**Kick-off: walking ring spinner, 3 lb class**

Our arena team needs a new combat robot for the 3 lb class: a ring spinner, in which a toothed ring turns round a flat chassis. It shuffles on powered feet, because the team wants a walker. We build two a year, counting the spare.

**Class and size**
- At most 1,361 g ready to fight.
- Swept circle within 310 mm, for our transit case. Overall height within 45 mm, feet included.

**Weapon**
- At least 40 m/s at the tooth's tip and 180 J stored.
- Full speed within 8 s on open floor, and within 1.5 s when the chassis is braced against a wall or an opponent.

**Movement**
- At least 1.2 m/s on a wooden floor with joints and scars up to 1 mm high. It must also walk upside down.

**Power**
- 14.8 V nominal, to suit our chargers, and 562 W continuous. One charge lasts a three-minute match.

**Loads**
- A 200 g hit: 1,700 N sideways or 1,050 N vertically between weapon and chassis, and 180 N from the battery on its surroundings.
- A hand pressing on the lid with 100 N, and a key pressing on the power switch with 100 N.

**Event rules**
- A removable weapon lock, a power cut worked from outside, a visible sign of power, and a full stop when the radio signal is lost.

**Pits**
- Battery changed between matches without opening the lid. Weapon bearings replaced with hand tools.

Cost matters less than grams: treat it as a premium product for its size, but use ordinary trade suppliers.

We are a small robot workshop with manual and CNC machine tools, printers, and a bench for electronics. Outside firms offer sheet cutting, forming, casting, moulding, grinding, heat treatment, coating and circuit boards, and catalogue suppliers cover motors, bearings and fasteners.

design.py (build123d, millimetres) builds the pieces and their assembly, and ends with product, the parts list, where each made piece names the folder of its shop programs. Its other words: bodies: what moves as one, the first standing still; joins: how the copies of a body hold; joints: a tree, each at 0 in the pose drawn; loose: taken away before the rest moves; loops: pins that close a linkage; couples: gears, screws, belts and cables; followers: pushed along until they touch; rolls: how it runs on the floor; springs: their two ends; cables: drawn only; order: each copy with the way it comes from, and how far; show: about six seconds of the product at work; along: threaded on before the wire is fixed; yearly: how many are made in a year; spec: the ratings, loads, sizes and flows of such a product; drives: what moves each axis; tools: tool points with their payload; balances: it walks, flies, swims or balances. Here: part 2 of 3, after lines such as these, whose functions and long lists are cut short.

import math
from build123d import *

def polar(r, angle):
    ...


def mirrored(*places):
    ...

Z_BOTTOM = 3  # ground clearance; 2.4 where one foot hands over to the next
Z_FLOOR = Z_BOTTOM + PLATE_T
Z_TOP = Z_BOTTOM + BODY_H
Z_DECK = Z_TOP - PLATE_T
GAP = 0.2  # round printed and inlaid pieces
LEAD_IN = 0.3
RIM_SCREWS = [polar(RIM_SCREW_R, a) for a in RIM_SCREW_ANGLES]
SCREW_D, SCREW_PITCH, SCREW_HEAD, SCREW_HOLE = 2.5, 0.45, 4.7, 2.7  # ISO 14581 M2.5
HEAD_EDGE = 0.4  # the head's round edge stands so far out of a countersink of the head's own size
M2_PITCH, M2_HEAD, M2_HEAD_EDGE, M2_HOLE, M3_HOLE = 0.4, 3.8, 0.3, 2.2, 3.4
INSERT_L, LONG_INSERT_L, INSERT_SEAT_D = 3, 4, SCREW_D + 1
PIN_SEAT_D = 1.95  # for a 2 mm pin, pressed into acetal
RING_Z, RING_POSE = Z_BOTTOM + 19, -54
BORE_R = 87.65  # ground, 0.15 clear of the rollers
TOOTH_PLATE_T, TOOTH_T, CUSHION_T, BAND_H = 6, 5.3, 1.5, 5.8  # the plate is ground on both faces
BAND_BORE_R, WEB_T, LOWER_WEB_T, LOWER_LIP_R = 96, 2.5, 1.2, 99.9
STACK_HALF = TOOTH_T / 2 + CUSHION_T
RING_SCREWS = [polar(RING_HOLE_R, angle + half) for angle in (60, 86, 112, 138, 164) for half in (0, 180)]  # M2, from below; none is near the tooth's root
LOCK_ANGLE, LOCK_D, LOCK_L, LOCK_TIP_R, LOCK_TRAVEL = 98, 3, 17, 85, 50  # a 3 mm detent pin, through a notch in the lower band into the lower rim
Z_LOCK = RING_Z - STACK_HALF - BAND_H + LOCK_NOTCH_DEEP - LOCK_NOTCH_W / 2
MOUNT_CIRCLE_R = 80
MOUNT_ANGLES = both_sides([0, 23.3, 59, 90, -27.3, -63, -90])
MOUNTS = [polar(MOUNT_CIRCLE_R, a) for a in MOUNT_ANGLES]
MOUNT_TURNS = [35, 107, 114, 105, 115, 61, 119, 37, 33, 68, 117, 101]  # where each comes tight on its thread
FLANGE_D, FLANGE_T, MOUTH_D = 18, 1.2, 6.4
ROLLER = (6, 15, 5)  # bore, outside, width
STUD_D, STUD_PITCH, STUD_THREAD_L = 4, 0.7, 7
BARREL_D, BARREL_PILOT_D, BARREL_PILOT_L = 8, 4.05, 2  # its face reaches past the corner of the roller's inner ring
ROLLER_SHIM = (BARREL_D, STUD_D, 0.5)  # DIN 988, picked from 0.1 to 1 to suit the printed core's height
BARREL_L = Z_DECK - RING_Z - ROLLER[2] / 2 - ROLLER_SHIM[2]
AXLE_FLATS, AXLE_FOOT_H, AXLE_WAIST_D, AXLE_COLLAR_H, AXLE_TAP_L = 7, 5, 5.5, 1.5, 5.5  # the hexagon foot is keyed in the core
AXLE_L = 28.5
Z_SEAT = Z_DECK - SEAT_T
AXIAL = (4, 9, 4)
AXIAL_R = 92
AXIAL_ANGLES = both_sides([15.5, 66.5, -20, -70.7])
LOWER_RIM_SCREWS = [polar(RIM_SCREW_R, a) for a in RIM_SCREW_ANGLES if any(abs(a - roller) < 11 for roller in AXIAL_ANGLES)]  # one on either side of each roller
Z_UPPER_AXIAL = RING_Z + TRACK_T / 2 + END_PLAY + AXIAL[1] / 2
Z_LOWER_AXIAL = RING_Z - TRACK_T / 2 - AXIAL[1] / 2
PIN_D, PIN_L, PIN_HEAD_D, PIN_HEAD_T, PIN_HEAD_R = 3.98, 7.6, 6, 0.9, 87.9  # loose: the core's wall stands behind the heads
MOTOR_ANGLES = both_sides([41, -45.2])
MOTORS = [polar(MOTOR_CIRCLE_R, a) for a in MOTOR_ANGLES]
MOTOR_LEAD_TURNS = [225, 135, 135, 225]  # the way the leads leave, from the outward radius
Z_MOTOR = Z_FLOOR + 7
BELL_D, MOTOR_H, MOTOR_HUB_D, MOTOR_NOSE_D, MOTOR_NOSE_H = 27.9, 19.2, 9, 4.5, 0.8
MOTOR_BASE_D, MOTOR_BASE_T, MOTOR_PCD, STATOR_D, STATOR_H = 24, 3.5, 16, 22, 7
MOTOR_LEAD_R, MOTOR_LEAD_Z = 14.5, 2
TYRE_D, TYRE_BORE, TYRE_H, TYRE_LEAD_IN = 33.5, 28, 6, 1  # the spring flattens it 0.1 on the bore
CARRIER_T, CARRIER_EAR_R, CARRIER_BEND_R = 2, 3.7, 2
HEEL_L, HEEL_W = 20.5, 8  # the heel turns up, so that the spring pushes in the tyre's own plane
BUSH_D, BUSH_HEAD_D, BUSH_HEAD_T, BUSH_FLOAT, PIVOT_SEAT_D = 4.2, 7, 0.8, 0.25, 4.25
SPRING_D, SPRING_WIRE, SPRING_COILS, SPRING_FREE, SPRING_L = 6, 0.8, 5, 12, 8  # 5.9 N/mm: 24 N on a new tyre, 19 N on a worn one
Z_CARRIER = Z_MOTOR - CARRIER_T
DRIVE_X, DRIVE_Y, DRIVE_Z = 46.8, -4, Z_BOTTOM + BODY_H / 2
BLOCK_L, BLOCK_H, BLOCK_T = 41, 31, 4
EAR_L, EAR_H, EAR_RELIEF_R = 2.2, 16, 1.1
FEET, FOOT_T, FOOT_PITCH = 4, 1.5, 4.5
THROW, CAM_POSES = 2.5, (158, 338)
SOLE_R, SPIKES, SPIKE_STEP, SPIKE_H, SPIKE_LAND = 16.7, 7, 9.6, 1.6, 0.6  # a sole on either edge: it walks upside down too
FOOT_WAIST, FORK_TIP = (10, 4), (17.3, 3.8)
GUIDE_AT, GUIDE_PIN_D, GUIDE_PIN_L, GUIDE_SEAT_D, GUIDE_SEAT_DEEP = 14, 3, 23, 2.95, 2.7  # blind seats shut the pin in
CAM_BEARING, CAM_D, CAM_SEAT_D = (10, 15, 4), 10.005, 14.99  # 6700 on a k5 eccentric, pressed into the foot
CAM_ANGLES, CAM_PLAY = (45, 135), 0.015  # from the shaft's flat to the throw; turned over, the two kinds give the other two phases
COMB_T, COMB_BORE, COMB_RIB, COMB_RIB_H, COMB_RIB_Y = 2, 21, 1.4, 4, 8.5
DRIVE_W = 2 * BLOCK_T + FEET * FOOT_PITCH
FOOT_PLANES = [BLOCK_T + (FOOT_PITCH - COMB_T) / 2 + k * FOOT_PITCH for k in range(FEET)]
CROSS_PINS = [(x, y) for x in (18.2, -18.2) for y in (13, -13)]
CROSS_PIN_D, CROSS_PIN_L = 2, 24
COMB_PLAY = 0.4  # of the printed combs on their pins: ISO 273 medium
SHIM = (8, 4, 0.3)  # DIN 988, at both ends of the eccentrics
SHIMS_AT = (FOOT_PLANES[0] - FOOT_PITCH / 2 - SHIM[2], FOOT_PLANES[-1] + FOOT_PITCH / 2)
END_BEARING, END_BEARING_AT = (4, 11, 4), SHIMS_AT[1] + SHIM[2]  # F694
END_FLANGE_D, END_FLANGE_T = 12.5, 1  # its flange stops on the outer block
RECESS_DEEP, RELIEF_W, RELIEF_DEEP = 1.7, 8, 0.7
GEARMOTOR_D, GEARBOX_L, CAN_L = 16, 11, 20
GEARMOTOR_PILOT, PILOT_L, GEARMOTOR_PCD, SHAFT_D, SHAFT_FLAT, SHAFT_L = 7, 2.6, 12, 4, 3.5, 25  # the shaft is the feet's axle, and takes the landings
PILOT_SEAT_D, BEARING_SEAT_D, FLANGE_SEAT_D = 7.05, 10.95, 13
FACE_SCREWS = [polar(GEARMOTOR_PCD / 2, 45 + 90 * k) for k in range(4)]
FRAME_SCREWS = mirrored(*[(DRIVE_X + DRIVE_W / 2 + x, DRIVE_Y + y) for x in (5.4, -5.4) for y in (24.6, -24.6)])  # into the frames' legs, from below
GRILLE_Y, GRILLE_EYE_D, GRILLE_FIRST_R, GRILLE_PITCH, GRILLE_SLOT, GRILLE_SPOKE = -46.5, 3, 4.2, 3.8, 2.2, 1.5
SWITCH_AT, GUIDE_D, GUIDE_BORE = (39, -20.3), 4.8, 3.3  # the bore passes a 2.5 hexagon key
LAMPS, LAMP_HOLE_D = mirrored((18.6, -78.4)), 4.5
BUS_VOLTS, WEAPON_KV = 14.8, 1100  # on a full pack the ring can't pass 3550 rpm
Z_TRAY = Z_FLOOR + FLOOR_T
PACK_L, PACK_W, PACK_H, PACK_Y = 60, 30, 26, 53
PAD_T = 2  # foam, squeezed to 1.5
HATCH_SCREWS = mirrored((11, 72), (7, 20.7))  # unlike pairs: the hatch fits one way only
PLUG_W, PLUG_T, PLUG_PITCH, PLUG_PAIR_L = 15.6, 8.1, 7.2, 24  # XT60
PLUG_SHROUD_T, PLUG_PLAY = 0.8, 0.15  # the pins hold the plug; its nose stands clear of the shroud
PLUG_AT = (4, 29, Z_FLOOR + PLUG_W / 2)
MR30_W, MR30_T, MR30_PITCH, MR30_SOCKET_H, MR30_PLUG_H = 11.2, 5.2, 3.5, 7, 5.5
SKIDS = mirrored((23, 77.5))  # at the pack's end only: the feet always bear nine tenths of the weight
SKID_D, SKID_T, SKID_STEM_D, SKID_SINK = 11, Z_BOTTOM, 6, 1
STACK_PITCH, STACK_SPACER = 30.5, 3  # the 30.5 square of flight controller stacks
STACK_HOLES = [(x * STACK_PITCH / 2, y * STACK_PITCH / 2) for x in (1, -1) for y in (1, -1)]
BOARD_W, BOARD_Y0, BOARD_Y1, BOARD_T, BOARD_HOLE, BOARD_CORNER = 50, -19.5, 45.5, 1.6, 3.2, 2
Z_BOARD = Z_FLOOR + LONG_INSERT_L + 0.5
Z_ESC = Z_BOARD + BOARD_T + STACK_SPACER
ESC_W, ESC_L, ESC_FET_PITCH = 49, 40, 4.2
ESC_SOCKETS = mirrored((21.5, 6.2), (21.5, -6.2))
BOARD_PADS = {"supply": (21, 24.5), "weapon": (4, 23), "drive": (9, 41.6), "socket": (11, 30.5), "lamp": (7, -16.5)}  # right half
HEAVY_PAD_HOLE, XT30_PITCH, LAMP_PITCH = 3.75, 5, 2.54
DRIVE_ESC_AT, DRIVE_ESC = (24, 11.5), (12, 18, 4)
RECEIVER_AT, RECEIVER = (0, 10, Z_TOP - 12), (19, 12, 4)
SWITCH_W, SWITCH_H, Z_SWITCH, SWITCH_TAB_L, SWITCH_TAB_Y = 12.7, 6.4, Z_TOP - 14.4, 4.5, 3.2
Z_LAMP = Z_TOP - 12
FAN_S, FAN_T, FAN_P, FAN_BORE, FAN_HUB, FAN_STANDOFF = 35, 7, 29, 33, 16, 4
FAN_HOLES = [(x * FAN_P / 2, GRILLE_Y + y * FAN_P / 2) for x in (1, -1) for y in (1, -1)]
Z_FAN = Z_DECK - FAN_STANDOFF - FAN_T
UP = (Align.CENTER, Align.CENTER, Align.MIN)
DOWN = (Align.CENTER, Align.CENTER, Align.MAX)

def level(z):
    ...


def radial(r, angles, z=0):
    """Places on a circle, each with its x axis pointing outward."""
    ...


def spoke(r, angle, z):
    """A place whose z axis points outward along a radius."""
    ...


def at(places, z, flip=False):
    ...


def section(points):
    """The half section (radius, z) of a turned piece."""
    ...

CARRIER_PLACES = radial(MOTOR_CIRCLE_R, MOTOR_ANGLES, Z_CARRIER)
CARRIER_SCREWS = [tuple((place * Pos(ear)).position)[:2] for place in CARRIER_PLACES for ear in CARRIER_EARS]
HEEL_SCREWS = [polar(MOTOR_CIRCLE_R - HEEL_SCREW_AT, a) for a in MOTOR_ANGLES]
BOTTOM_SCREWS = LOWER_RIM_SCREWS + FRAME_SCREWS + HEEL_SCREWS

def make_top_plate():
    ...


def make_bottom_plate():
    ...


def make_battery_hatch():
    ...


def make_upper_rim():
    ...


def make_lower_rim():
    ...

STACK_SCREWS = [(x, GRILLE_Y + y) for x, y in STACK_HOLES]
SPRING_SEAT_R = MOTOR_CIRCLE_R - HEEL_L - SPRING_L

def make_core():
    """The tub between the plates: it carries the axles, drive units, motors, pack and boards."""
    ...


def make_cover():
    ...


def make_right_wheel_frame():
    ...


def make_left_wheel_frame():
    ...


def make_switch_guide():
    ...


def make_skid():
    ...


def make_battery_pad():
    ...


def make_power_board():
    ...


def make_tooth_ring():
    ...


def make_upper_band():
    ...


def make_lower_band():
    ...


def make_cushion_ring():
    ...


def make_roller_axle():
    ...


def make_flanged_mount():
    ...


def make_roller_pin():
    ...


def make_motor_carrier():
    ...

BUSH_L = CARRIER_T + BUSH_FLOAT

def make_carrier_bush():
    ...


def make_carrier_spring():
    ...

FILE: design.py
TYRE_PROFILE = [(TYRE_D / 2 - TYRE_LEAD_IN, TYRE_H), (TYRE_D / 2, TYRE_H - TYRE_LEAD_IN), (TYRE_D / 2, 0)]


def make_motor_tyre():
    with BuildPart() as tyre:  # bore and tread are cut in one chucking; the chamfer leads the ring on
        revolve(section([(TYRE_BORE / 2, TYRE_H), *TYRE_PROFILE, (TYRE_BORE / 2, 0)]), Axis.Z)
    return tyre.part


# ---------------------------------------------------------------- drive units


def block_outline():
    with BuildSketch() as outline:
        Rectangle(BLOCK_L, BLOCK_H)
        Rectangle(BLOCK_L + 2 * EAR_L, EAR_H)
        with GridLocations(BLOCK_L, EAR_H + 2 * EAR_RELIEF_R, 2, 2):
            Circle(EAR_RELIEF_R, mode=Mode.SUBTRACT)
    return outline.sketch


def make_inner_block():
    with BuildPart() as block:
        extrude(block_outline(), BLOCK_T, dir=(0, 0, 1))
        with Locations((0, 0, BLOCK_T)):
            CounterBoreHole(PILOT_SEAT_D / 2, COMB_BORE / 2, RECESS_DEEP)
        with Locations(*at(FACE_SCREWS, BLOCK_T - RECESS_DEEP)):
            CounterSinkHole(M2_HOLE / 2, M2_HEAD / 2, counter_sink_angle=90)
        with Locations(*CROSS_PINS):
            Hole(PIN_SEAT_D / 2)
        with Locations((GUIDE_AT, 0, BLOCK_T)):
            Hole(GUIDE_SEAT_D / 2, GUIDE_SEAT_DEEP)
    return block.part


NOTCH_R, NOTCH_Y = FLANGE_D / 2 + GAP, Z_SEAT - GAP - DRIVE_Z
NOTCH_AT = (-DRIVE_Y, MOUNT_CIRCLE_R - DRIVE_X - DRIVE_W + BLOCK_T)  # the side mount's axis, in the outer block's x and z
FLANGE_SEAT_DEEP = END_BEARING_AT + END_FLANGE_T - DRIVE_W + BLOCK_T


def make_outer_block():
    with BuildPart() as block:
        extrude(block_outline(), BLOCK_T, dir=(0, 0, 1))
        with Locations(Rot(180, 0, 0)):
            CounterBoreHole(BEARING_SEAT_D / 2, FLANGE_SEAT_D / 2, FLANGE_SEAT_DEEP)
        with Locations(*CROSS_PINS):
            Hole(PIN_SEAT_D / 2)
        with Locations((GUIDE_AT, 0)):
            Hole(GUIDE_SEAT_D / 2, GUIDE_SEAT_DEEP)
        with BuildSketch(Plane.XZ.offset(NOTCH_Y), Plane.XZ.offset(-BLOCK_H / 2)):  # notched on both edges, to serve either side
            with Locations(NOTCH_AT):
                Circle(NOTCH_R)
        extrude(amount=BLOCK_H / 2 - NOTCH_Y, mode=Mode.SUBTRACT)
        with Locations((NOTCH_AT[0], 0, BLOCK_T)):  # passes the side roller
            Box(RELIEF_W, BLOCK_H, RELIEF_DEEP, align=DOWN, mode=Mode.SUBTRACT)
    return block.part


def make_comb_bar():
    gap = FOOT_PITCH - COMB_T
    with BuildPart() as comb:  # it guides a foot on either side
        with BuildSketch(level(gap)):
            RectangleRounded(BLOCK_L - 2 * GAP, BLOCK_H - 2 * GAP, 0.8)
            Circle(COMB_BORE / 2, mode=Mode.SUBTRACT)
            with Locations(*CROSS_PINS):
                Circle((CROSS_PIN_D + COMB_PLAY) / 2, mode=Mode.SUBTRACT)
            with Locations((GUIDE_AT, 0)):
                Circle((GUIDE_PIN_D + COMB_PLAY) / 2, mode=Mode.SUBTRACT)
        extrude(amount=COMB_T)
        with GridLocations(BLOCK_L - 2 * GAP - COMB_RIB, 2 * COMB_RIB_Y, 2, 2):  # ribs keep the foot's room
            Box(COMB_RIB, COMB_RIB_H, gap, align=UP)
    return comb.part


def foot_blank(stock=0):
    """A foot about its bearing, with the fork along x."""
    half_land, first = math.degrees(SPIKE_LAND / SOLE_R) / 2, 90 - SPIKE_STEP * (SPIKES - 1) / 2
    sole = [polar(r, first + SPIKE_STEP * k + a) for k in range(SPIKES) for r, a in ((SOLE_R, -half_land), (SOLE_R, half_land), (SOLE_R - SPIKE_H, SPIKE_STEP / 2))]
    half = [FORK_TIP, FOOT_WAIST, polar(SOLE_R - SPIKE_H, first - SPIKE_STEP / 2), *sole, (-FOOT_WAIST[0], FOOT_WAIST[1])]
    with BuildSketch() as blank:
        with BuildLine():
            Polyline(*half, *[(x, -y) for x, y in half[::-1]], close=True)
        make_face()
        fillet([v for v in blank.vertices() if abs(abs(v.Y) - FOOT_WAIST[1]) < 1e-3], 3)
        with Locations((GUIDE_AT + THROW, 0)):
            SlotCenterToCenter(4 * THROW + 2 * GAP, GUIDE_PIN_D + GAP, mode=Mode.SUBTRACT)
        Circle(CAM_SEAT_D / 2 - stock, mode=Mode.SUBTRACT)
    return blank.sketch


def make_spiked_foot():
    with BuildPart() as foot:
        extrude(foot_blank(), FOOT_T, dir=(0, 0, 1))
    return foot.part


def shaft_hole(angle):
    """The gearmotor's flatted shaft, as it lies in an eccentric whose throw stands at that angle to the flat."""
    with BuildSketch() as hole:
        with Locations(Location((-THROW, 0), -angle)):
            Circle(SHAFT_D / 2 + CAM_PLAY)
            with Locations((SHAFT_FLAT - SHAFT_D / 2 + CAM_PLAY, 0)):
                Rectangle(SHAFT_D, SHAFT_D, align=(Align.MIN, Align.CENTER), mode=Mode.SUBTRACT)
    return hole.sketch


def make_eccentric(angle):
    with BuildPart() as cam:  # the bearing's inner ring backs its thin side
        Cylinder(CAM_D / 2, FOOT_PITCH)
        chamfer(cam.edges().filter_by(GeomType.CIRCLE), GAP)
        extrude(shaft_hole(angle), FOOT_PITCH, both=True, mode=Mode.SUBTRACT)
    return cam.part


def make_inner_eccentric():
    return make_eccentric(CAM_ANGLES[0])


def make_outer_eccentric():
    return make_eccentric(CAM_ANGLES[1])


def make_guide_pin():
    with BuildPart() as pin:  # greased bronze, on which the titanium forks don't gall
        Cylinder(GUIDE_PIN_D / 2, GUIDE_PIN_L, align=UP)
        chamfer(pin.edges().filter_by(GeomType.CIRCLE), LEAD_IN)
    return pin.part


# ---------------------------------------------------------------- bought parts


def make_countersunk_screw(d, head, edge, length):
    with BuildPart() as screw:  # ISO 14581, six-lobe; z = 0 is the top of the head's cone
        tip = edge - length
        revolve(section([(0, edge), (head / 2, edge), (head / 2, 0), (d / 2, (d - head) / 2), (d / 2, tip + 0.25), (d / 2 - 0.25, tip), (0, tip)]), Axis.Z)
        with BuildSketch(level(edge)):
            Circle(0.48 * d)
            with PolarLocations(0.52 * d, 6):
                Circle(0.17 * d, mode=Mode.SUBTRACT)
        extrude(amount=-0.34 * d, mode=Mode.SUBTRACT)
    return screw.part


def make_button_screw(d, head, high, key, length):
    with BuildPart() as screw:  # ISO 7380
        with BuildSketch(Plane.XZ):
            with BuildLine():
                Polyline((0.2 * head, high), (0, high), (0, -length), (0.38 * d, -length), (d / 2, 0.12 * d - length), (d / 2, 0), (head / 2, 0), (head / 2, 0.15 * high))
                RadiusArc((head / 2, 0.15 * high), (0.2 * head, high), -0.55 * head)
            make_face()
        revolve(axis=Axis.Z)
        with BuildSketch(level(high)):
            RegularPolygon(key / 2, 6, major_radius=False)
        extrude(amount=-0.6 * high, mode=Mode.SUBTRACT)
    return screw.part


def make_cap_screw(length):
    with BuildPart() as screw:  # ISO 4762 M2
        revolve(section([(0, 2), (M2_HEAD / 2 - 0.15, 2), (M2_HEAD / 2, 1.8), (M2_HEAD / 2, 0), (1, 0), (1, 0.25 - length), (0.75, -length), (0, -length)]), Axis.Z)
        with BuildSketch(level(2)):
            RegularPolygon(0.75, 6, major_radius=False)
        extrude(amount=-1.1, mode=Mode.SUBTRACT)
    return screw.part


def make_weapon_lock():
    with BuildPart() as lock:  # its sprung ball, which catches behind the lower rim, isn't drawn
        Cylinder(LOCK_D / 2, LOCK_L, align=UP)
        chamfer(lock.edges().group_by(Axis.Z)[0], 0.5)
        with Locations((0, 0, LOCK_L)):
            Cylinder(2.5, 5, align=UP)
        with Locations((0, 0, LOCK_L + 10)):
            Torus(7, 0.6, rotation=(90, 0, 0))
    return lock.part


def make_sleeve(outside, bore, length, align=UP):
    with BuildPart() as sleeve:  # heat-set inserts, round spacers, shim rings
        Cylinder(outside / 2, length, align=align)
        Hole(bore / 2)
    return sleeve.part


def make_pin(d, length):
    with BuildPart() as pin:  # ISO 2338
        Cylinder(d / 2, length, align=UP)
        chamfer(pin.edges().filter_by(GeomType.CIRCLE), d / 10)
    return pin.part


def make_inner_ring(bore, outside, width):
    with BuildPart() as ring:
        Cylinder((bore + 0.3 * (outside - bore)) / 2, width, align=UP)
        Hole(bore / 2)
    return ring.part


def make_outer_ring(bore, outside, width):
    with BuildPart() as ring:  # with its balls and shields
        Cylinder(outside / 2, width, align=UP)
        chamfer(ring.edges().filter_by(GeomType.CIRCLE), 0.15)
        Hole((bore + 0.3 * (outside - bore)) / 2 + 0.03)
        with Locations((0, 0, 0), (0, 0, width)):
            Cylinder((bore + 0.75 * (outside - bore)) / 2, 0.3, mode=Mode.SUBTRACT)
    return ring.part


def make_end_outer_ring():
    with BuildPart() as ring:
        add(make_outer_ring(*END_BEARING))
        add(make_sleeve(END_FLANGE_D, END_BEARING[1] - 1, END_FLANGE_T))
    return ring.part


MOTOR_SCREWS = [polar(MOTOR_PCD / 2, 45 + 90 * k) for k in range(4)]


def make_motor_base():
    with BuildPart() as base:
        with BuildSketch():
            Circle(MOTOR_BASE_D / 2)
            with PolarLocations(MOTOR_BASE_D / 2, 4):
                Circle(4, mode=Mode.SUBTRACT)
        extrude(amount=MOTOR_BASE_T)
        Cylinder(4.4, MOTOR_H - 3, align=UP)  # the tube that holds the two bearings and carries the stator
        with Locations((MOTOR_LEAD_R - 3.5, 0, MOTOR_LEAD_Z)):  # sleeve over the three leads
            Box(7, 5.6, 2.4)
        with Locations(*MOTOR_SCREWS):
            Hole(1.5)
        Hole(2.05)
    return base.part


def make_motor_stator():
    with BuildPart() as stator:  # twelve wound teeth
        with Locations((0, 0, (MOTOR_BASE_T + MOTOR_H - 2.6) / 2)):
            Cylinder(6, STATOR_H)
        with BuildSketch(*[Plane(spoke(5.6, 30 * k, (MOTOR_BASE_T + MOTOR_H - 2.6) / 2)) for k in range(12)]):
            SlotOverall(STATOR_H + 5, 2.8, rotation=90)
        extrude(amount=4.7)
        with BuildSketch(level((MOTOR_BASE_T + MOTOR_H - 2.6 - STATOR_H) / 2)):
            Circle(STATOR_D / 2)
            Circle(STATOR_D / 2 - 1, mode=Mode.SUBTRACT)
            with PolarLocations(STATOR_D / 2, 12, 15):
                Rectangle(3, 1, mode=Mode.SUBTRACT)
        extrude(amount=STATOR_H)
        Hole(4.4)
    return stator.part


def make_motor_bell():
    skirt = MOTOR_BASE_T + 0.5
    with BuildPart() as bell:
        with BuildSketch(level(skirt)):
            Circle(BELL_D / 2)
            Circle(BELL_D / 2 - 1.2, mode=Mode.SUBTRACT)
        extrude(amount=MOTOR_H - 1 - skirt)
        chamfer(bell.edges().group_by(Axis.Z)[-1].sort_by(SortBy.LENGTH)[-1], 0.5)
        with BuildSketch(level(6)):  # fourteen magnets
            Circle(BELL_D / 2 - 1)
            Circle(STATOR_D / 2 + 0.25, mode=Mode.SUBTRACT)
            with PolarLocations(STATOR_D / 2 + 1, 14):
                Rectangle(3, 1, mode=Mode.SUBTRACT)
        extrude(amount=STATOR_H + 1)
        with Locations(*radial(BELL_D / 4 + 1, range(0, 360, 60), MOTOR_H - 1.2)):  # six spokes
            Box(BELL_D / 2 - 3.5, 1.1, 1.4, align=DOWN)
        with Locations((0, 0, MOTOR_H)):
            Cylinder(MOTOR_HUB_D / 2, 2.7, align=DOWN)
            Cylinder(2, MOTOR_H - 0.5, align=DOWN)
            Cylinder(MOTOR_NOSE_D / 2, MOTOR_NOSE_H, align=UP)
        with Locations((0, 0, MOTOR_H + MOTOR_NOSE_H)):
            Cylinder(1, 5, align=DOWN, mode=Mode.SUBTRACT)
    return bell.part


def make_gearbox():
    with BuildPart() as box:
        Cylinder(GEARMOTOR_D / 2, GEARBOX_L, align=DOWN)
        chamfer(box.edges().filter_by(GeomType.CIRCLE), LEAD_IN)
        Cylinder(GEARMOTOR_PILOT / 2, PILOT_L, align=UP)
        with Locations(*FACE_SCREWS):
            Hole(1, 4)
        Cylinder(SHAFT_D / 2 + 0.03, 10, mode=Mode.SUBTRACT)
    return box.part


def make_drive_motor():
    with BuildPart() as can:
        with Locations((0, 0, -GEARBOX_L)):
            Cylinder(GEARMOTOR_D / 2 - 0.1, CAN_L, align=DOWN)
        fillet(can.edges().group_by(Axis.Z)[0], 0.8)
    return can.part


def make_gearmotor_shaft():
    with BuildPart() as shaft:
        with Locations((0, 0, SHAFT_L)):
            Cylinder(SHAFT_D / 2, SHAFT_L + 5, align=DOWN)
        chamfer(shaft.edges().group_by(Axis.Z)[-1], LEAD_IN)
        with Locations((SHAFT_FLAT, 0, SHAFT_L)):
            Box(SHAFT_D, SHAFT_D, SHAFT_L - PILOT_L, align=DOWN, mode=Mode.SUBTRACT)
    return shaft.part


def make_battery():
    with BuildPart() as pack:
        Box(PACK_L, PACK_W, PACK_H, align=UP)
        fillet(pack.edges(), 1.5)
    return pack.part


def xt60_outline(inset=0):
    with BuildSketch(Plane.YZ) as outline:
        Rectangle(PLUG_T - 2 * inset, PLUG_W - 2 * inset)
        chamfer(outline.vertices().group_by(Axis.Y)[0], 2.6 - inset / 2)  # the key
    return outline.sketch


def make_battery_socket():
    with BuildPart() as socket:
        extrude(xt60_outline(), 16)
        extrude(xt60_outline(PLUG_SHROUD_T), 8, mode=Mode.SUBTRACT)
        with BuildSketch(Plane.YZ.offset(1)):
            with GridLocations(0, PLUG_PITCH, 1, 2):
                Circle(1.75)
        extrude(amount=19)
    return socket.part


def make_battery_plug():
    with BuildPart() as plug:
        extrude(xt60_outline(), -8)
        extrude(xt60_outline(PLUG_SHROUD_T + PLUG_PLAY), 7.5)
        with BuildSketch(Plane.YZ):
            with GridLocations(0, PLUG_PITCH, 1, 2):
                Circle(1.75)
        extrude(amount=-12)
        with BuildSketch(Plane.YZ):
            with GridLocations(0, PLUG_PITCH, 1, 2):
                Circle(1.75)
        extrude(amount=8, mode=Mode.SUBTRACT)
    return plug.part


def make_switch_body():
    with BuildPart() as body:
        Box(SWITCH_W, SWITCH_W, SWITCH_H, align=UP)
        fillet(body.edges().filter_by(Axis.Z), 1)
        with Locations(*[(-(SWITCH_W + SWITCH_TAB_L) / 2, side * SWITCH_TAB_Y, SWITCH_H / 2) for side in (1, -1)]):
            Box(SWITCH_TAB_L, 3.4, 0.8)
        with Locations((0, 0, SWITCH_H)):
            Hole(1.5, 5.5)
    return body.part


def make_switch_screw():
    with BuildPart() as screw:  # screwed home, its head bridges the two copper tabs
        Cylinder(1.5, 5, align=DOWN)
        Cylinder(2.3, 2.5, align=UP)
        with BuildSketch(level(2.5)):
            RegularPolygon(1.25, 6, major_radius=False)
        extrude(amount=-1.8, mode=Mode.SUBTRACT)
    return screw.part


def mr30_outline(inset=0):
    with BuildSketch() as outline:
        Rectangle(MR30_W - 2 * inset, MR30_T - 2 * inset)
        chamfer(outline.vertices().group_by(Axis.X)[0], 1.6 - inset / 2)  # the key
    return outline.sketch


def motor_socket():
    with BuildPart() as socket:  # MR30, upright
        extrude(mr30_outline(), MR30_SOCKET_H, dir=(0, 0, 1))
        with BuildSketch(level(MR30_SOCKET_H)):
            add(mr30_outline(0.6))
        extrude(amount=5, dir=(0, 0, -1), mode=Mode.SUBTRACT)
    return socket.part


def make_motor_plug():
    with BuildPart() as plug:
        extrude(mr30_outline(), MR30_PLUG_H, dir=(0, 0, 1))
        extrude(mr30_outline(0.58), 4.8, dir=(0, 0, -1))
    return plug.part


def make_weapon_controller():
    with BuildPart() as esc:
        with BuildSketch():
            RectangleRounded(ESC_W, ESC_L, 3)
            with Locations(*mirrored((BOARD_PADS["weapon"][0], ESC_L / 2))):  # supply tabs
                RectangleRounded(6.5, 12, 1.5)
            with Locations(*STACK_HOLES):
                Circle(BOARD_HOLE / 2, mode=Mode.SUBTRACT)
        extrude(amount=BOARD_T)
        with Locations(*at(mirrored(*[(x, y) for x in (9, 14) for y in [(k - 2.5) * ESC_FET_PITCH for k in range(6)]]), BOARD_T)):  # 24 transistors
            Box(3.3, 3.3, 1, align=UP)
        with Locations(*[Location((x, y, BOARD_T), (0, 0, 90)) for x, y in ESC_SOCKETS]):
            add(motor_socket())
        with Locations((0, -14, BOARD_T)):  # shunt
            Box(6.4, 3.2, 0.7, align=UP)
        with Locations(*at(mirrored((3, 4), (3, -4)), BOARD_T)):  # four processors
            Box(4, 4, 0.9, align=UP)
        with Locations((0, 14, BOARD_T)):  # signal socket
            Box(10, 4.3, 2.9, align=UP)
    return esc.part


def make_sleeved_module(size):
    with BuildPart() as module:  # a small board in shrink sleeve
        Box(*size, align=UP)
        fillet(module.edges(), 0.9)
    return module.part


def make_drive_controller():
    with BuildPart() as controller:
        add(make_sleeved_module(DRIVE_ESC))
        with Locations((0, 0, DRIVE_ESC[2])):
            add(motor_socket())
    return controller.part


def make_receiver():
    with BuildPart() as receiver:
        add(make_sleeved_module(RECEIVER))
        with Locations((-5.5, 0, RECEIVER[2])):  # ceramic aerial
            Box(3.3, 3.3, 4, align=UP)
    return receiver.part


def make_lamp():
    with BuildPart() as lamp:  # 3 mm LED
        Cylinder(1.5, 5.2, align=UP)
        fillet(lamp.edges().group_by(Axis.Z)[-1], 1.4)
        Cylinder(1.9, 1, align=UP)
        with GridLocations(LAMP_PITCH, 0, 2, 1):
            Box(0.5, 0.5, 4, align=DOWN)
    return lamp.part


def make_fan_frame():
    with BuildPart() as frame:
        with BuildSketch():
            RectangleRounded(FAN_S, FAN_S, 2.5)
            Circle(FAN_BORE / 2, mode=Mode.SUBTRACT)
            with GridLocations(FAN_P, FAN_P, 2, 2):
                Circle(1.4, mode=Mode.SUBTRACT)
        extrude(amount=FAN_T)
        with BuildSketch():
            Circle(FAN_HUB / 2)
            with PolarLocations(12, 3, 90):
                Rectangle(10, 2.5)
        extrude(amount=1.4)
        Cylinder(2.5, 4, align=UP)  # bearing tube
    return frame.part


def make_fan_rotor():
    low, high = 1.8, FAN_T - 0.5
    with BuildPart() as rotor:
        with BuildSketch(*[Plane(spoke(FAN_HUB / 2 - 1.5, 360 / 7 * k, (low + high) / 2)) for k in range(7)]):
            Rectangle(6, 0.7, rotation=38)
        extrude(amount=9.2)
        with Locations((0, 0, low)):
            Cylinder(FAN_HUB / 2, high - low, align=UP)
            Cylinder(2.55, 4.05 - low, align=UP, mode=Mode.SUBTRACT)
    return rotor.part


# ---------------------------------------------------------------- places

RING = Location((0, 0, RING_Z), (0, 0, RING_POSE))
DRIVES = [Location(Plane((side * DRIVE_X, DRIVE_Y, DRIVE_Z), x_dir=(0, 1, 0), z_dir=(side, 0, 0))) for side in (1, -1)]  # the left unit is the right one, turned over
CAMSHAFTS = [drive * Rot(0, 0, pose - CAM_ANGLES[0]) for drive, pose in zip(DRIVES, CAM_POSES)]
PHASES = [(drive, pose - 360 / FEET * k, z) for drive, pose in zip(DRIVES, CAM_POSES) for k, z in enumerate(FOOT_PLANES)]
CAM_PLACES = [drive * Location((*polar(THROW, angle), z), (0, 0, angle)) for drive, angle, z in PHASES]
FOOT_PLACES = [drive * Location((x, y, z), (0, 0, math.degrees(math.atan2(-y, GUIDE_AT - x)))) for drive, angle, z in PHASES for x, y in [polar(THROW, angle)]]
MOTOR_PLACES = [place * Location((0, 0, CARRIER_T), (0, 0, turn)) for place, turn in zip(CARRIER_PLACES, MOTOR_LEAD_TURNS)]
SPRING_PLACES = [spoke(SPRING_SEAT_R, a, RING_Z) for a in MOTOR_ANGLES]
AXIAL_PLACES = [spoke(AXIAL_R, a, z) for z in (Z_UPPER_AXIAL, Z_LOWER_AXIAL) for a in AXIAL_ANGLES]
LOCK_PLACE = spoke(LOCK_TIP_R, LOCK_ANGLE, Z_LOCK)
PLUG_PLACE = Location(PLUG_AT, (0, 0, 180))
MOTOR_PLUG_PLACES = [*[Location((x, GRILLE_Y + y, Z_ESC + BOARD_T + MR30_SOCKET_H), (0, 0, 90)) for x, y in ESC_SOCKETS], *at(mirrored(DRIVE_ESC_AT), Z_TRAY + DRIVE_ESC[2] + MR30_SOCKET_H)]
INSERT_PLACES = {
    "Upper rim-1": at(RIM_SCREWS, Z_DECK),
    "Lower rim-1": at(LOWER_RIM_SCREWS, Z_FLOOR, flip=True),
    "Core-1": at(CARRIER_SCREWS, Z_CARRIER) + at(HATCH_SCREWS + SKIDS + HEEL_SCREWS, Z_FLOOR, flip=True),
    "Right wheel frame-1": at(FRAME_SCREWS[::2], Z_FLOOR, flip=True),
    "Left wheel frame-1": at(FRAME_SCREWS[1::2], Z_FLOOR, flip=True),
    "Cover-1": at(FAN_HOLES, Z_FAN + FAN_T, flip=True),
}
Z_PACK = (Z_FLOOR + Z_DECK - PACK_H) / 2
Z_SKID = Z_BOTTOM - SKID_T
OVER = Rot(180, 0, 0)

if __name__ == "__main__":
    plate_screw, axle_screw, skid_screw = (make_countersunk_screw(SCREW_D, SCREW_HEAD, HEAD_EDGE, length) for length in (5, 6, 8))
    face_screw, ring_screw, heel_screw = make_countersunk_screw(2, M2_HEAD, M2_HEAD_EDGE, 6), make_cap_screw(12), make_cap_screw(3)
    motor_screw, stack_screw = (make_button_screw(3, 5.7, 1.65, 2, length) for length in (5, 10))
    carrier_screw, fan_screw = (make_button_screw(2.5, 4.7, 1.4, 1.5, length) for length in (6, 10))
    shaft_screw = make_button_screw(2, 3.7, 1.2, 1.3, 4)
    insert, stack_insert = (make_sleeve(d + 1, d, length, DOWN) for d, length in ((SCREW_D, INSERT_L), (3, LONG_INSERT_L)))
    stack_spacer, shim, cross_pin = make_sleeve(6, 3.2, STACK_SPACER), make_sleeve(*SHIM), make_pin(CROSS_PIN_D, CROSS_PIN_L)
    radial_inner, radial_outer, roller_shim = make_inner_ring(*ROLLER), make_outer_ring(*ROLLER), make_sleeve(*ROLLER_SHIM)
    axial_inner, axial_outer = make_inner_ring(*AXIAL), make_outer_ring(*AXIAL)
    cam_inner, cam_outer = make_inner_ring(*CAM_BEARING), make_outer_ring(*CAM_BEARING)
    end_inner, end_outer = make_inner_ring(*END_BEARING), make_end_outer_ring()
    axle, mount, roller_pin, cushion, skid, pad = make_roller_axle(), make_flanged_mount(), make_roller_pin(), make_cushion_ring(), make_skid(), make_battery_pad()
    carrier, bush, spring, tyre = make_motor_carrier(), make_carrier_bush(), make_carrier_spring(), make_motor_tyre()
    base, stator, bell = make_motor_base(), make_motor_stator(), make_motor_bell()

    gearbox, drive_motor, shaft = make_gearbox(), make_drive_motor(), make_gearmotor_shaft()
    inner_block, outer_block, comb, foot, guide_pin = make_inner_block(), make_outer_block(), make_comb_bar(), make_spiked_foot(), make_guide_pin()
    inner_eccentric, outer_eccentric = make_inner_eccentric(), make_outer_eccentric()
    drive_controller, motor_plug, lamp = make_drive_controller(), make_motor_plug(), make_lamp()
    assembly = Compound(children=[
        Location((0, 0, Z_BOTTOM)) * make_bottom_plate(),  # Bottom plate-1
        Location((0, 0, Z_DECK)) * make_top_plate(),  # Top plate-1
        Location() * make_lower_rim(),  # Lower rim-1
        Location() * make_upper_rim(),  # Upper rim-1
        Location() * make_core(),  # Core-1
        Location() * make_cover(),  # Cover-1
        Location() * make_right_wheel_frame(),  # Right wheel frame-1
        Location() * make_left_wheel_frame(),  # Left wheel frame-1
        Location((0, 0, Z_BOTTOM)) * make_battery_hatch(),  # Battery hatch-1
        *[place * plate_screw for place in at(RIM_SCREWS, Z_TOP) + at(BOTTOM_SCREWS + HATCH_SCREWS, Z_BOTTOM, flip=True)],  # Plate screw
        *[place * insert for places in INSERT_PLACES.values() for place in places],  # Insert
        *[place * skid for place in at(SKIDS, Z_SKID)],  # Skid
        *[place * skid_screw for place in at(SKIDS, Z_SKID + SKID_SINK, flip=True)],  # Skid screw
        *[place * axle for place in radial(MOUNT_CIRCLE_R, MOUNT_ANGLES, Z_FLOOR)],  # Roller axle
        *[place * axle_screw for place in at(MOUNTS, Z_BOTTOM, flip=True)],  # Axle screw
        *[place * Rot(0, 0, turn) * mount for place, turn in zip(at(MOUNTS, Z_DECK), MOUNT_TURNS)],  # Flanged mount
        *[place * radial_inner for place in at(MOUNTS, RING_Z - ROLLER[2] / 2)],  # Radial bearing inner ring
        *[place * radial_outer for place in at(MOUNTS, RING_Z - ROLLER[2] / 2)],  # Radial bearing outer ring
        *[place * roller_shim for place in at(MOUNTS, RING_Z + ROLLER[2] / 2)],  # Roller shim
        *[place * Pos(0, 0, PIN_HEAD_R - AXIAL_R) * roller_pin for place in AXIAL_PLACES],  # Roller pin
        *[place * Pos(0, 0, -AXIAL[2] / 2) * axial_inner for place in AXIAL_PLACES],  # Axial bearing inner ring
        *[place * Pos(0, 0, -AXIAL[2] / 2) * axial_outer for place in AXIAL_PLACES],  # Axial bearing outer ring
        RING * Pos(0, 0, -TOOTH_T / 2) * make_tooth_ring(),  # Tooth ring-1
        RING * Pos(0, 0, STACK_HALF) * make_upper_band(),  # Upper band-1
        RING * Pos(0, 0, -STACK_HALF) * make_lower_band(),  # Lower band-1
        *[RING * Pos(0, 0, z) * cushion for z in (-STACK_HALF, TOOTH_T / 2)],  # Cushion ring
        *[RING * place * ring_screw for place in at(RING_SCREWS, -STACK_HALF - LOWER_WEB_T, flip=True)],  # Ring screw
        LOCK_PLACE * make_weapon_lock(),  # Weapon lock-1
        *[place * carrier for place in CARRIER_PLACES],  # Motor carrier
        *[place * bush for place in at(CARRIER_SCREWS, Z_CARRIER)],  # Carrier bush
        *[place * carrier_screw for place in at(CARRIER_SCREWS, Z_CARRIER + BUSH_L + BUSH_HEAD_T)],  # Carrier screw
        *[place * spring for place in SPRING_PLACES],  # Carrier spring
        *[place * Pos(0, 0, SPRING_L) * OVER * heel_screw for place in SPRING_PLACES],  # Heel screw
        *[motor * place * motor_screw for motor in MOTOR_PLACES for place in at(MOTOR_SCREWS, -CARRIER_T, flip=True)],  # Motor screw
        *[place * base for place in MOTOR_PLACES],  # Weapon motor base
        *[place * stator for place in MOTOR_PLACES],  # Weapon motor stator
        *[place * bell for place in MOTOR_PLACES],  # Weapon motor bell
        *[place * Pos(0, 0, MOTOR_H + MOTOR_NOSE_H) * shaft_screw for place in MOTOR_PLACES],  # Shaft screw
        *[place * tyre for place in at(MOTORS, RING_Z - (TYRE_H - TYRE_LEAD_IN) / 2)],  # Motor tyre
        *[drive * gearbox for drive in DRIVES],  # Gearbox
        *[drive * drive_motor for drive in DRIVES],  # Drive motor
        *[place * shaft for place in CAMSHAFTS],  # Gearmotor shaft
        *[drive * inner_block for drive in DRIVES],  # Inner block
        *[drive * Pos(0, 0, DRIVE_W - BLOCK_T) * outer_block for drive in DRIVES],  # Outer block
        *[drive * place * face_screw for drive in DRIVES for place in at(FACE_SCREWS, BLOCK_T - RECESS_DEEP)],  # Face screw
        *[drive * place * cross_pin for drive in DRIVES for place in at(CROSS_PINS, (DRIVE_W - CROSS_PIN_L) / 2)],  # Cross pin
        *[drive * Pos(GUIDE_AT, 0, (DRIVE_W - GUIDE_PIN_L) / 2) * guide_pin for drive in DRIVES],  # Guide pin
        *[drive * Pos(0, 0, BLOCK_T + k * FOOT_PITCH) * comb for drive in DRIVES for k in range(FEET)],  # Comb bar
        *[place * inner_eccentric for k in (0, FEET) for place in (CAM_PLACES[k], CAM_PLACES[k + 1] * OVER)],  # Inner eccentric
        *[place * outer_eccentric for k in (0, FEET) for place in (CAM_PLACES[k + 2] * OVER, CAM_PLACES[k + 3])],  # Outer eccentric
        *[place * Pos(0, 0, -CAM_BEARING[2] / 2) * cam_inner for place in CAM_PLACES],  # Cam bearing inner ring
        *[place * Pos(0, 0, -CAM_BEARING[2] / 2) * cam_outer for place in FOOT_PLACES],  # Cam bearing outer ring
        *[place * Pos(0, 0, -FOOT_T / 2) * foot for place in FOOT_PLACES],  # Spiked foot
        *[drive * Pos(0, 0, z) * shim for drive in DRIVES for z in SHIMS_AT],  # Shim
        *[drive * Pos(0, 0, END_BEARING_AT) * end_inner for drive in DRIVES],  # End bearing inner ring
        *[drive * Pos(0, 0, END_BEARING_AT) * end_outer for drive in DRIVES],  # End bearing outer ring
        Location((0, PACK_Y, Z_PACK)) * make_battery(),  # Battery-1
        *[Location((0, PACK_Y, z)) * pad for z in (Z_FLOOR, Z_DECK - PAD_T)],  # Battery pad
        PLUG_PLACE * make_battery_socket(),  # Battery socket-1
        PLUG_PLACE * make_battery_plug(),  # Battery plug-1
        Location((*SWITCH_AT, Z_SWITCH)) * make_switch_body(),  # Power switch-1
        Location((*SWITCH_AT, Z_SWITCH + SWITCH_H)) * make_switch_screw(),  # Switch screw-1
        Location((*SWITCH_AT, Z_SWITCH + SWITCH_H)) * make_switch_guide(),  # Switch guide-1
        Location((0, GRILLE_Y, Z_BOARD)) * make_power_board(),  # Power board-1
        Location((0, GRILLE_Y, Z_ESC)) * make_weapon_controller(),  # Weapon controller-1
        *[place * stack_insert for place in at(STACK_SCREWS, Z_BOARD)],  # Stack insert
        *[place * stack_spacer for place in at(STACK_SCREWS, Z_BOARD + BOARD_T)],  # Stack spacer
        *[place * stack_screw for place in at(STACK_SCREWS, Z_ESC + BOARD_T)],  # Stack screw
        *[place * drive_controller for place in at(mirrored(DRIVE_ESC_AT), Z_TRAY)],  # Drive controller
        *[place * motor_plug for place in MOTOR_PLUG_PLACES],  # Motor plug
        Location(RECEIVER_AT) * make_receiver(),  # Receiver-1
        *[place * lamp for place in at(LAMPS, Z_LAMP)],  # Lamp
        Location((0, GRILLE_Y, Z_FAN)) * make_fan_frame(),  # Fan frame-1
        Location((0, GRILLE_Y, Z_FAN)) * make_fan_rotor(),  # Fan rotor-1
        *[place * fan_screw for place in at(FAN_HOLES, Z_FAN, flip=True)],  # Fan screw
    ])

# ---------------------------------------------------------------- product


def copies(name, count, first=1):
    return [f"{name}-{k}" for k in range(first, first + count)]


def share(name, count, n):
    """The copies that belong to the nth of several like units."""
    return copies(name, count, count * (n - 1) + 1)


def listed(vector, digits=3):
    return [round(v, digits) for v in vector]


def lead(d, colour, *bends, start="chassis"):
    """A lead that runs straight from point to point, and round each of them at a radius of three diameters."""
    points = [Vector(p) for p in bends]
    ways = [(b - a).normalized() for a, b in zip(points, points[1:])]
    through = [(points[0], ways[0])]
    for point, before, after in zip(points[1:], ways, ways[1:]):
        run = 3 * d * math.tan(math.radians(before.get_angle(after)) / 2)
        through += [(point - before * run, before), (point + after * run, after)]
    through.append((points[-1], ways[-1]))
    kept = [step for step, following in zip(through, through[1:]) if (step[0] - following[0]).length > 0.3] + through[-1:]
    return {"d": d, "finish": f"{colour} rubber", "through": [["chassis" if k else start, listed(p, 2), listed(way)] for k, (p, way) in enumerate(kept)]}


def board_pad(name, side, shift=0):
    x, y = BOARD_PADS[name]
    return side * x + shift, GRILLE_Y + y, Z_BOARD + BOARD_T


def plug_pin(n, k):
    return tuple((MOTOR_PLUG_PLACES[n] * Pos(k * MR30_PITCH, 0, MR30_PLUG_H)).position)


def phase_leads():
    """Three leads from each weapon motor to its plug; they arch under the lid, and the rear ones pass over the gearmotors."""
    leads, z, high = [], Z_MOTOR + MOTOR_LEAD_Z, Z_DECK - 1.3
    for k in (-1, 0, 1):
        start, pin, x = tuple((MOTOR_PLACES[0] * Pos(MOTOR_LEAD_R, 1.8 * k, MOTOR_LEAD_Z)).position), plug_pin(0, -k), 32.1 + 1.5 * k
        rear = [start, (start[0] - 0.4, 25.5 - 1.6 * k, z), (40 + k, 23.5 - 1.6 * k, z), (x, 9, high), (x, pin[1], high), (*pin[:2], high), pin]
        start, pin = tuple((MOTOR_PLACES[3] * Pos(MOTOR_LEAD_R, 1.8 * k, MOTOR_LEAD_Z)).position), plug_pin(2, -k)
        front = [start, (30.6, start[1], z), (30.6, pin[1], high), (*pin[:2], high), pin]
        for way, side, n in ((rear, 1, 1), (rear, -1, 2), (front, -1, 3), (front, 1, 4)):
            leads.append(lead(1.5, "black", *[(side * p[0], *p[1:]) for p in way], start=f"carrier {n}"))
    return leads


def drive_leads():
    """Supply, phases and signal of each drive controller."""
    leads, (x, y), z, high = [], DRIVE_ESC_AT, Z_TRAY + DRIVE_ESC[2] / 2, DRIVE_Z + 7.4
    for side in (1, -1):
        for pole, colour in ((1, "red"), (-1, "black")):
            pad = board_pad("drive", side, side * pole * XT30_PITCH / 2)
            drop = (side * (12.5 + pole), 3.5 + pole)
            leads.append(lead(1.3, colour, pad, (*pad[:2], high), (*drop, high), (*drop, z), (side * (x - DRIVE_ESC[0] / 2), 6.5 + 1.5 * pole, z)))
        for k in (-1, 0, 1):
            pin = plug_pin(4 + (side < 0), k)
            leads.append(lead(1, "black", (pin[0], DRIVE_Y + 2.8, high), (*pin[:2], high), pin))
        out = (side * RECEIVER[0] / 2, RECEIVER_AT[1] + 4, RECEIVER_AT[2] + 2)
        leads.append(lead(1, "white", out, (side * 21, y + 7, out[2]), (side * 21, y + 7, Z_TRAY + DRIVE_ESC[2])))
    return leads


def supply_leads():
    """Pack, plug, switch, power board and weapon controller. Both halves of the XT60 have slack, so that it is plugged and pulled outside the bay."""
    (x, y, z), d = PLUG_AT, 2.4
    high, low, over = z + PLUG_PITCH / 2, z - PLUG_PITCH / 2, Z_DECK - 3.2
    tab_x, tab_z = SWITCH_AT[0] - SWITCH_W / 2 - SWITCH_TAB_L + 1.3, Z_SWITCH + SWITCH_H / 2 + 1.2
    plus, minus = board_pad("supply", 1), board_pad("supply", -1)
    face = PACK_Y - PACK_W / 2 - d / 2
    return [
        *[lead(d, colour, (-20, face, h + 12.4), (24.5, face, h + 12.4), (24.5, y, h), (x + 12, y, h)) for colour, h in (("red", low), ("black", high))],
        lead(d, "red", (x - 20, y, low), (-26.5, y, low), (-26.5, y + 3.5, over), (26.3, y + 3.5, over), (26.3, -7, over), (tab_x, SWITCH_AT[1] + SWITCH_TAB_Y, tab_z)),
        lead(d, "red", (tab_x, SWITCH_AT[1] - SWITCH_TAB_Y, tab_z), (plus[0], plus[1], tab_z), plus),
        lead(d, "black", (x - 20, y, high), (-23.3, y, high), (-23.3, y, over), (22.8, y, over), (22.8, 10, over), (minus[0], minus[1], over), minus),
        *[lead(d, colour, board_pad("weapon", side), (*board_pad("weapon", side)[:2], Z_ESC)) for side, colour in ((1, "red"), (-1, "black"))],
    ]


def small_leads():
    """Receiver, fan and lamps. The fan's lead lies in a loop, so that it is plugged with the cover aside."""
    y, z, high = RECEIVER_AT[1] - RECEIVER[1] / 2, RECEIVER_AT[2] + 2, Z_DECK - 5.3
    socket_z = Z_ESC + BOARD_T + 1.5
    leads = [lead(1.4, "white", (-2, y, z), (-2, -4, z), (-7, -10, z), (-7, -17, z), (0, -24, socket_z), (0, GRILLE_Y + 16.2, socket_z))]
    for pole, colour in ((1, "red"), (-1, "black")):
        socket = board_pad("socket", 1, pole)
        leads.append(lead(0.9, colour, socket, (*socket[:2], z), (2 + pole, -4, z), (2 + pole, y, z)))
        socket = board_pad("socket", -1, pole)
        leads.append(lead(0.9, colour, socket, (*socket[:2], high), (pole - 13, 9 + pole, high), (-22 - pole, 9 + pole, high), (-22 - pole, -9, high),
                          (-10 - pole, -24, Z_FAN + 1), (-10 - pole, GRILLE_Y + FAN_S / 2, Z_FAN + 1)))
        for side, (lamp_x, lamp_y) in zip((1, -1), LAMPS):
            pad_x, pad_y, pad_z = board_pad("lamp", side, pole * LAMP_PITCH / 2)
            leg = lamp_x + pole * LAMP_PITCH / 2
            leads.append(lead(0.9, colour, (pad_x, pad_y, pad_z + 0.4), (pad_x, -73.5 + side * pole, pad_z + 1.5), (leg, lamp_y, pad_z + 3), (leg, lamp_y, Z_LAMP - 4)))
    return leads


def male(d, pitch, start, end):
    return [{"male": True, "d": d, "pitch": pitch, "from": [0, 0, start], "to": [0, 0, end]}]


def tapped(d, pitch, places, start, end):
    return [{"male": False, "d": d, "pitch": pitch, "from": [x, y, start], "to": [x, y, end]} for x, y in places]


def made(folder, material, finish, **more):
    return {"folder": folder, "material": material, "finish": finish, **more}


def bought(name, material, finish, grams, **more):
    return {"bought": name, "material": material, "finish": finish, "grams": grams, **more}


def countersunk(d, pitch, head, edge, length, grams):
    return bought(f"ISO 14581 M{d}x{length} countersunk six-lobe screw", "stainless steel", "stainless steel", grams, threads=male(d, pitch, (d - head) / 2, edge - length))


def rings(name, n):
    return [f"{name} bearing inner ring-{n}", f"{name} bearing outer ring-{n}"]


def inserts(host):
    hosts = [name for name, places in INSERT_PLACES.items() for _ in places]
    return copies("Insert", hosts.count(host), hosts.index(host) + 1)


def plate_screws(places):
    """The plate screws that go in from below at these places."""
    return [f"Plate screw-{len(RIM_SCREWS) + (BOTTOM_SCREWS + HATCH_SCREWS).index(place) + 1}" for place in places]


def put(names, way=(0, 0, 1), travel=40):
    return {"put": [names] if isinstance(names, str) else names, "from": listed(way, 4), "travel": travel}


def rim_steps(name, first_roller, way):
    steps = [{"put": [name]}, put(inserts(name), (0, 0, way), 10)]
    for k, angle in enumerate(AXIAL_ANGLES, first_roller):
        steps += [put(rings("Axial", k), (0, 0, -way), 15), put(f"Roller pin-{k}", (*polar(-1, angle), 0), 12)]
    return steps


def motor_steps(n, angle):
    """A motor goes on its carrier, which is lowered outboard and pushed in against its spring."""
    unit = [{"put": [f"Weapon motor {part}-{n}" for part in ("base", "stator", "bell")]}, put(f"Shaft screw-{n}", travel=10), put(f"Motor tyre-{n}", travel=20),
            put(f"Motor carrier-{n}", BELOW, 10), put(share("Motor screw", 4, n), BELOW, 10), put(f"Heel screw-{n}", (*polar(-1, angle), 0), 10)]
    return [put(f"Carrier spring-{n}", (*polar(1, angle), 0), 10), {"group": f"motor {n}", "steps": unit}, {"put": [f"@motor {n}"], "path": [[*listed(polar(2.1, angle)), 0], [0, 0, 40]]}]


def drive_steps(n, side):
    out = (side, 0, 0)
    steps = [{"put": [f"Inner block-{n}"]}, put([f"Gearbox-{n}", f"Drive motor-{n}", f"Gearmotor shaft-{n}"], (-side, 0, 0), 30), put(share("Face screw", 4, n), out, 25),
             put([*share("Cross pin", 4, n), f"Guide pin-{n}"], out, 10), put(f"Shim-{2 * n - 1}", out, 25)]
    for k, eccentric in enumerate(eccentrics(n), FEET * (n - 1) + 1):
        steps += [{"group": f"foot {k}", "steps": [{"put": [f"Spiked foot-{k}"]}, put(rings("Cam", k), out, 10), put(eccentric, out, 10)]},
                  put(f"@foot {k}", out, 25), put(f"Comb bar-{k}", out, 25)]
    bearing = {"group": f"outer block {n}", "steps": [{"put": [f"Outer block-{n}"]}, put(rings("End", n), (-side, 0, 0), 10)]}
    return [*steps, put(f"Shim-{2 * n}", out, 10), bearing, put(f"@outer block {n}", out, 15)]


def eccentrics(n):
    return share("Inner eccentric", 2, n) + share("Outer eccentric", 2, n)


def hinge(name, place, axis, on="chassis", **more):
    return {"name": name, "type": "hinge", "on": on, "moves": name, "at": listed(place), "axis": listed(axis, 5), **more}


def walked(turns):
    """Both camshafts after so many turns, and how far the robot has come."""
    return {"roll": turns * STRIDE, **{name: 360 * turns for name in SIDES.values()}}


def spun(degrees):
    """The ring at an angle, with the idlers that it runs on."""
    return {"ring": degrees, **{f"radial roller {n}": round(degrees * 2 * BORE_R / ROLLER[1]) for n in range(1, 13)},
            **{f"axial roller {n}": round(degrees * 2 * AXIAL_R / AXIAL[1]) for n in range(9, 17)}}


BELOW = (0, 0, -1)
SIDES = {1: "right camshaft", 2: "left camshaft"}
MOTOR_NAME = f"brushless outrunner motor 2207, {WEAPON_KV} KV, 14.8 V, 22 A, short shaft"
GEARMOTOR_NAME = "brushless planetary gear motor 16 mm, 4:1, 14.8 V, 2 A, 5400 rpm, 0.035 N m, hardened flatted shaft 4 x 25"  # 0.07 N m at its controller's 4 A limit
FAN_NAME = "axial fan 35 x 35 x 7 with brushless motor, 5 V 0.6 W"
SWITCH_NAME = "screw power switch 12.7 mm, 40 A continuous, 140 A peak"
# On a full pack the radial rollers reach 41,000 rpm and the axial ones 72,000; as hybrids they bear about 50,000 in grease and 79,000 in oil
# The radial ones share the bore with the tyres, so they are greased for life and the bore is kept dry; only the axial ones, outboard of it, are oiled before each match
RADIAL_NAME, AXIAL_NAME = "hybrid ceramic ball bearing 696C-ZZ, 6 x 15 x 5, high-speed grease", "hybrid ceramic ball bearing 684C-ZZ, 4 x 9 x 4, oiled"
CAM_BEARING_NAME, END_BEARING_NAME = "ball bearing 6700-ZZ, 10 x 15 x 4", "flanged ball bearing F694-ZZ, 4 x 11 x 4"
GREY, BLACK, ORANGE = "#3b3b39 paint", "#1d1f1e plastic", "#c8500f paint"
STRIDE = 16  # four steps, in a turn of a camshaft
RING_RATIO = BORE_R / (TYRE_D / 2)
TORQUE_PER_AMP = 60 / (2 * math.pi * WEAPON_KV)  # N m, of a weapon motor

product = {
    "name": "Ring spinner combat robot, 3 lb class",
    "yearly": 2,
    "pieces": {
        "Top plate": made("top_plate", "aluminium 7075-T6", GREY),
        "Bottom plate": made("bottom_plate", "aluminium 7075-T6", GREY),
        "Battery hatch": made("battery_hatch", "aluminium 7075-T6", GREY),
        "Upper rim": made("upper_rim", "PA12", BLACK),
        "Lower rim": made("lower_rim", "PA12", BLACK),
        "Core": made("core", "PA12", BLACK),
        "Cover": made("cover", "PA12", BLACK),
        "Right wheel frame": made("right_wheel_frame", "PA12", BLACK),
        "Left wheel frame": made("left_wheel_frame", "PA12", BLACK),
        "Switch guide": made("switch_guide", "PA12", "#a3202a plastic"),
        "Comb bar": made("comb_bar", "PA12", "#8a8279 plastic"),
        "Skid": made("skid", "acetal (POM)", BLACK),
        "Battery pad": made("battery_pad", "foam", "black foam"),
        "Tooth ring": made("tooth_ring", "wear steel 450 HB", ORANGE),
        "Upper band": made("upper_band", "aluminium 7075-T6", ORANGE, inside="aluminium", threads=tapped(2, M2_PITCH, RING_SCREWS, 0, WEB_T)),
        "Lower band": made("lower_band", "aluminium 7075-T6", ORANGE, inside="aluminium"),
        "Cushion ring": made("cushion_ring", "acetal (POM)", "#0c0c0c plastic"),
        "Roller axle": made("roller_axle", "aluminium 7075-T6", "aluminium",
                            threads=male(STUD_D, STUD_PITCH, AXLE_L, AXLE_L - STUD_THREAD_L) + tapped(SCREW_D, SCREW_PITCH, [(0, 0)], 0, AXLE_TAP_L)),
        "Flanged mount": made("flanged_mount", "aluminium 7075-T6", "aluminium", threads=tapped(STUD_D, STUD_PITCH, [(0, 0)], FLANGE_T, BARREL_PILOT_L - BARREL_L)),
        "Roller pin": made("roller_pin", "aluminium 7075-T6", "aluminium"),
        "Motor carrier": made("motor_carrier", "aluminium 5052-H32", "aluminium",
                              threads=[{"male": False, "d": 2, "pitch": M2_PITCH, "from": [-HEEL_L, 0, RING_Z - Z_CARRIER], "to": [CARRIER_T - HEEL_L, 0, RING_Z - Z_CARRIER]}]),
        "Carrier bush": made("carrier_bush", "brass C360", "brass"),
        "Carrier spring": made("carrier_spring", "spring steel", "steel"),
        "Motor tyre": made("motor_tyre", "rubber NBR", "black rubber"),
        "Inner block": made("inner_block", "acetal (POM)", "#e4e4e6 plastic"),
        "Outer block": made("outer_block", "acetal (POM)", "#e4e4e6 plastic"),
        "Inner eccentric": made("inner_eccentric", "aluminium 7075-T6", "aluminium"),
        "Outer eccentric": made("outer_eccentric", "aluminium 7075-T6", "aluminium"),
        "Spiked foot": made("spiked_foot", "titanium grade 2", "#5a4a42 metal"),
        "Guide pin": made("guide_pin", "phosphor bronze", "bronze"),
        "Power board": made("power_board", "FR4", "green"),
        "Plate screw": countersunk(SCREW_D, SCREW_PITCH, SCREW_HEAD, HEAD_EDGE, 5, 0.21),
        "Axle screw": countersunk(SCREW_D, SCREW_PITCH, SCREW_HEAD, HEAD_EDGE, 6, 0.24),
        "Skid screw": countersunk(SCREW_D, SCREW_PITCH, SCREW_HEAD, HEAD_EDGE, 8, 0.3),
        "Face screw": countersunk(2, M2_PITCH, M2_HEAD, M2_HEAD_EDGE, 6, 0.15),
        "Shaft screw": bought("M2x4 button head screw", "stainless steel", "stainless steel", 0.15, threads=male(2, M2_PITCH, 0, -4)),
        "Ring screw": {"bought": "ISO4762 M2x12"},
        "Heel screw": {"bought": "ISO4762 M2x3"},
        "Carrier screw": {"bought": "ISO7380 M2.5x6"},
        "Motor screw": {"bought": "ISO7380 M3x5"},
        "Stack screw": {"bought": "ISO7380 M3x10"},
        "Fan screw": {"bought": "ISO7380 M2.5x10"},
        "Insert": {"bought": "INSERT M2.5x3"},
        "Stack insert": {"bought": "INSERT M3x4"},
        "Cross pin": {"bought": "ISO2338 2x24"},
        "Shim": bought("shim ring DIN 988 4 x 8 x 0.3", "steel", "steel", 0.09),
        "Roller shim": bought("shim ring DIN 988 4 x 8 x 0.5", "steel", "steel", 0.15),
        "Stack spacer": bought("round spacer M3 x 3, bore 3.2, outside 6, nylon", "pa6", "natural white nylon", 0.07),
        "Weapon lock": bought("detent pin 3 x 15 with pull ring", "stainless steel", "stainless steel", 2.1),
        "Radial bearing inner ring": bought(RADIAL_NAME, "bearing steel", "steel", 1.1),
        "Radial bearing outer ring": bought(RADIAL_NAME, "bearing steel", "steel", 2.4),
        "Axial bearing inner ring": bought(AXIAL_NAME, "bearing steel", "steel", 0.3),
        "Axial bearing outer ring": bought(AXIAL_NAME, "bearing steel", "steel", 0.65),
        "Cam bearing inner ring": bought(CAM_BEARING_NAME, "bearing steel", "steel", 0.7),
        "Cam bearing outer ring": bought(CAM_BEARING_NAME, "bearing steel", "steel", 1.2),
        "End bearing inner ring": bought(END_BEARING_NAME, "bearing steel", "steel", 0.5),
        "End bearing outer ring": bought(END_BEARING_NAME, "bearing steel", "steel", 1.4),
        "Weapon motor base": bought(MOTOR_NAME, "aluminium 7075", "black anodised", 4.6, threads=tapped(3, 0.5, MOTOR_SCREWS, 0, MOTOR_BASE_T)),
        "Weapon motor stator": bought(MOTOR_NAME, "copper on silicon steel", "#8a2418 paint", 13.9),
        "Weapon motor bell": bought(MOTOR_NAME, "aluminium and steel", "#2b303b paint", 12.5, threads=tapped(2, M2_PITCH, [(0, 0)], MOTOR_H + MOTOR_NOSE_H, MOTOR_H + MOTOR_NOSE_H - 5)),
        "Gearbox": bought(GEARMOTOR_NAME, "steel", "steel", 10, threads=tapped(2, M2_PITCH, FACE_SCREWS, 0, -4)),  # one stage
        "Drive motor": bought(GEARMOTOR_NAME, "aluminium and steel", "black anodised", 17),
        "Gearmotor shaft": bought(GEARMOTOR_NAME, "stainless steel 420", "steel", 2.8),
        "Battery": bought("lithium polymer pack 4S 14.8 V 850 mAh 75C, 60 x 30 x 26", "lithium polymer", "#27496d plastic", 92),
        "Battery plug": bought("XT60 female plug, 60 A", "nylon and brass", "yellow plastic", 3.5),
        "Battery socket": bought("XT60 male socket, 60 A", "nylon and brass", "yellow plastic", 3.3),
        "Motor plug": bought("MR30 three-pole plug, 15 A, 30 A peak", "nylon and brass", "yellow plastic", 0.9),
        "Power switch": bought(SWITCH_NAME, "nylon and copper", "white plastic", 1.7, threads=tapped(3, 0.5, [(0, 0)], SWITCH_H, SWITCH_H - 5.5)),
        "Switch screw": bought(SWITCH_NAME, "steel", "blackened steel", 0.5, threads=male(3, 0.5, 0, -5)),
        "Weapon controller": bought("four-in-one brushless speed controller, 4 x 35 A, 14.8 V, with shunt, settable current limit and ramp, MR30 sockets, 30.5 mm holes", "FR4", "#15181c plastic", 15),
        "Drive controller": bought("reversible brushless speed controller 12 A, 14.8 V, with shunt and settable current limit, MR30 socket, XT30 lead", "FR4", "#b3261e plastic", 4),
        "Receiver": bought("radio receiver 2.4 GHz, 4 channels, 5 V 0.3 W, with failsafe", "FR4", "#30343a plastic", 1.8),
        "Lamp": {"bought": "LED 3", "finish": "#123a1c plastic"},
        "Fan frame": bought(FAN_NAME, "pbt, glass-filled", "black plastic", 4),
        "Fan rotor": bought(FAN_NAME, "pbt, glass-filled", "black plastic", 2.5),
    },
    "bodies": {
        "chassis": ["Bottom plate-1"],
        "ring": ["Tooth ring-1", "Upper band-1", "Lower band-1", *copies("Cushion ring", 2), *copies("Ring screw", len(RING_SCREWS))],
        "lock": ["Weapon lock-1"],
        **{name: [f"Gearmotor shaft-{n}", *eccentrics(n), *share("Cam bearing inner ring", FEET, n), *share("Shim", 2, n), f"End bearing inner ring-{n}"] for n, name in SIDES.items()},
        **{f"foot {k}": [f"Spiked foot-{k}", f"Cam bearing outer ring-{k}"] for k in range(1, 2 * FEET + 1)},
        **{f"carrier {n}": [f"Motor carrier-{n}", f"Weapon motor base-{n}", f"Weapon motor stator-{n}", f"Heel screw-{n}", *share("Motor screw", 4, n)] for n in range(1, 5)},
        **{f"motor {n}": [f"Weapon motor bell-{n}", f"Motor tyre-{n}", f"Shaft screw-{n}"] for n in range(1, 5)},
        **{f"radial roller {n}": [f"Radial bearing outer ring-{n}"] for n in range(1, 13)},
        **{f"axial roller {n}": [f"Axial bearing outer ring-{n}"] for n in range(1, 17)},
        "fan": ["Fan rotor-1"],
    },
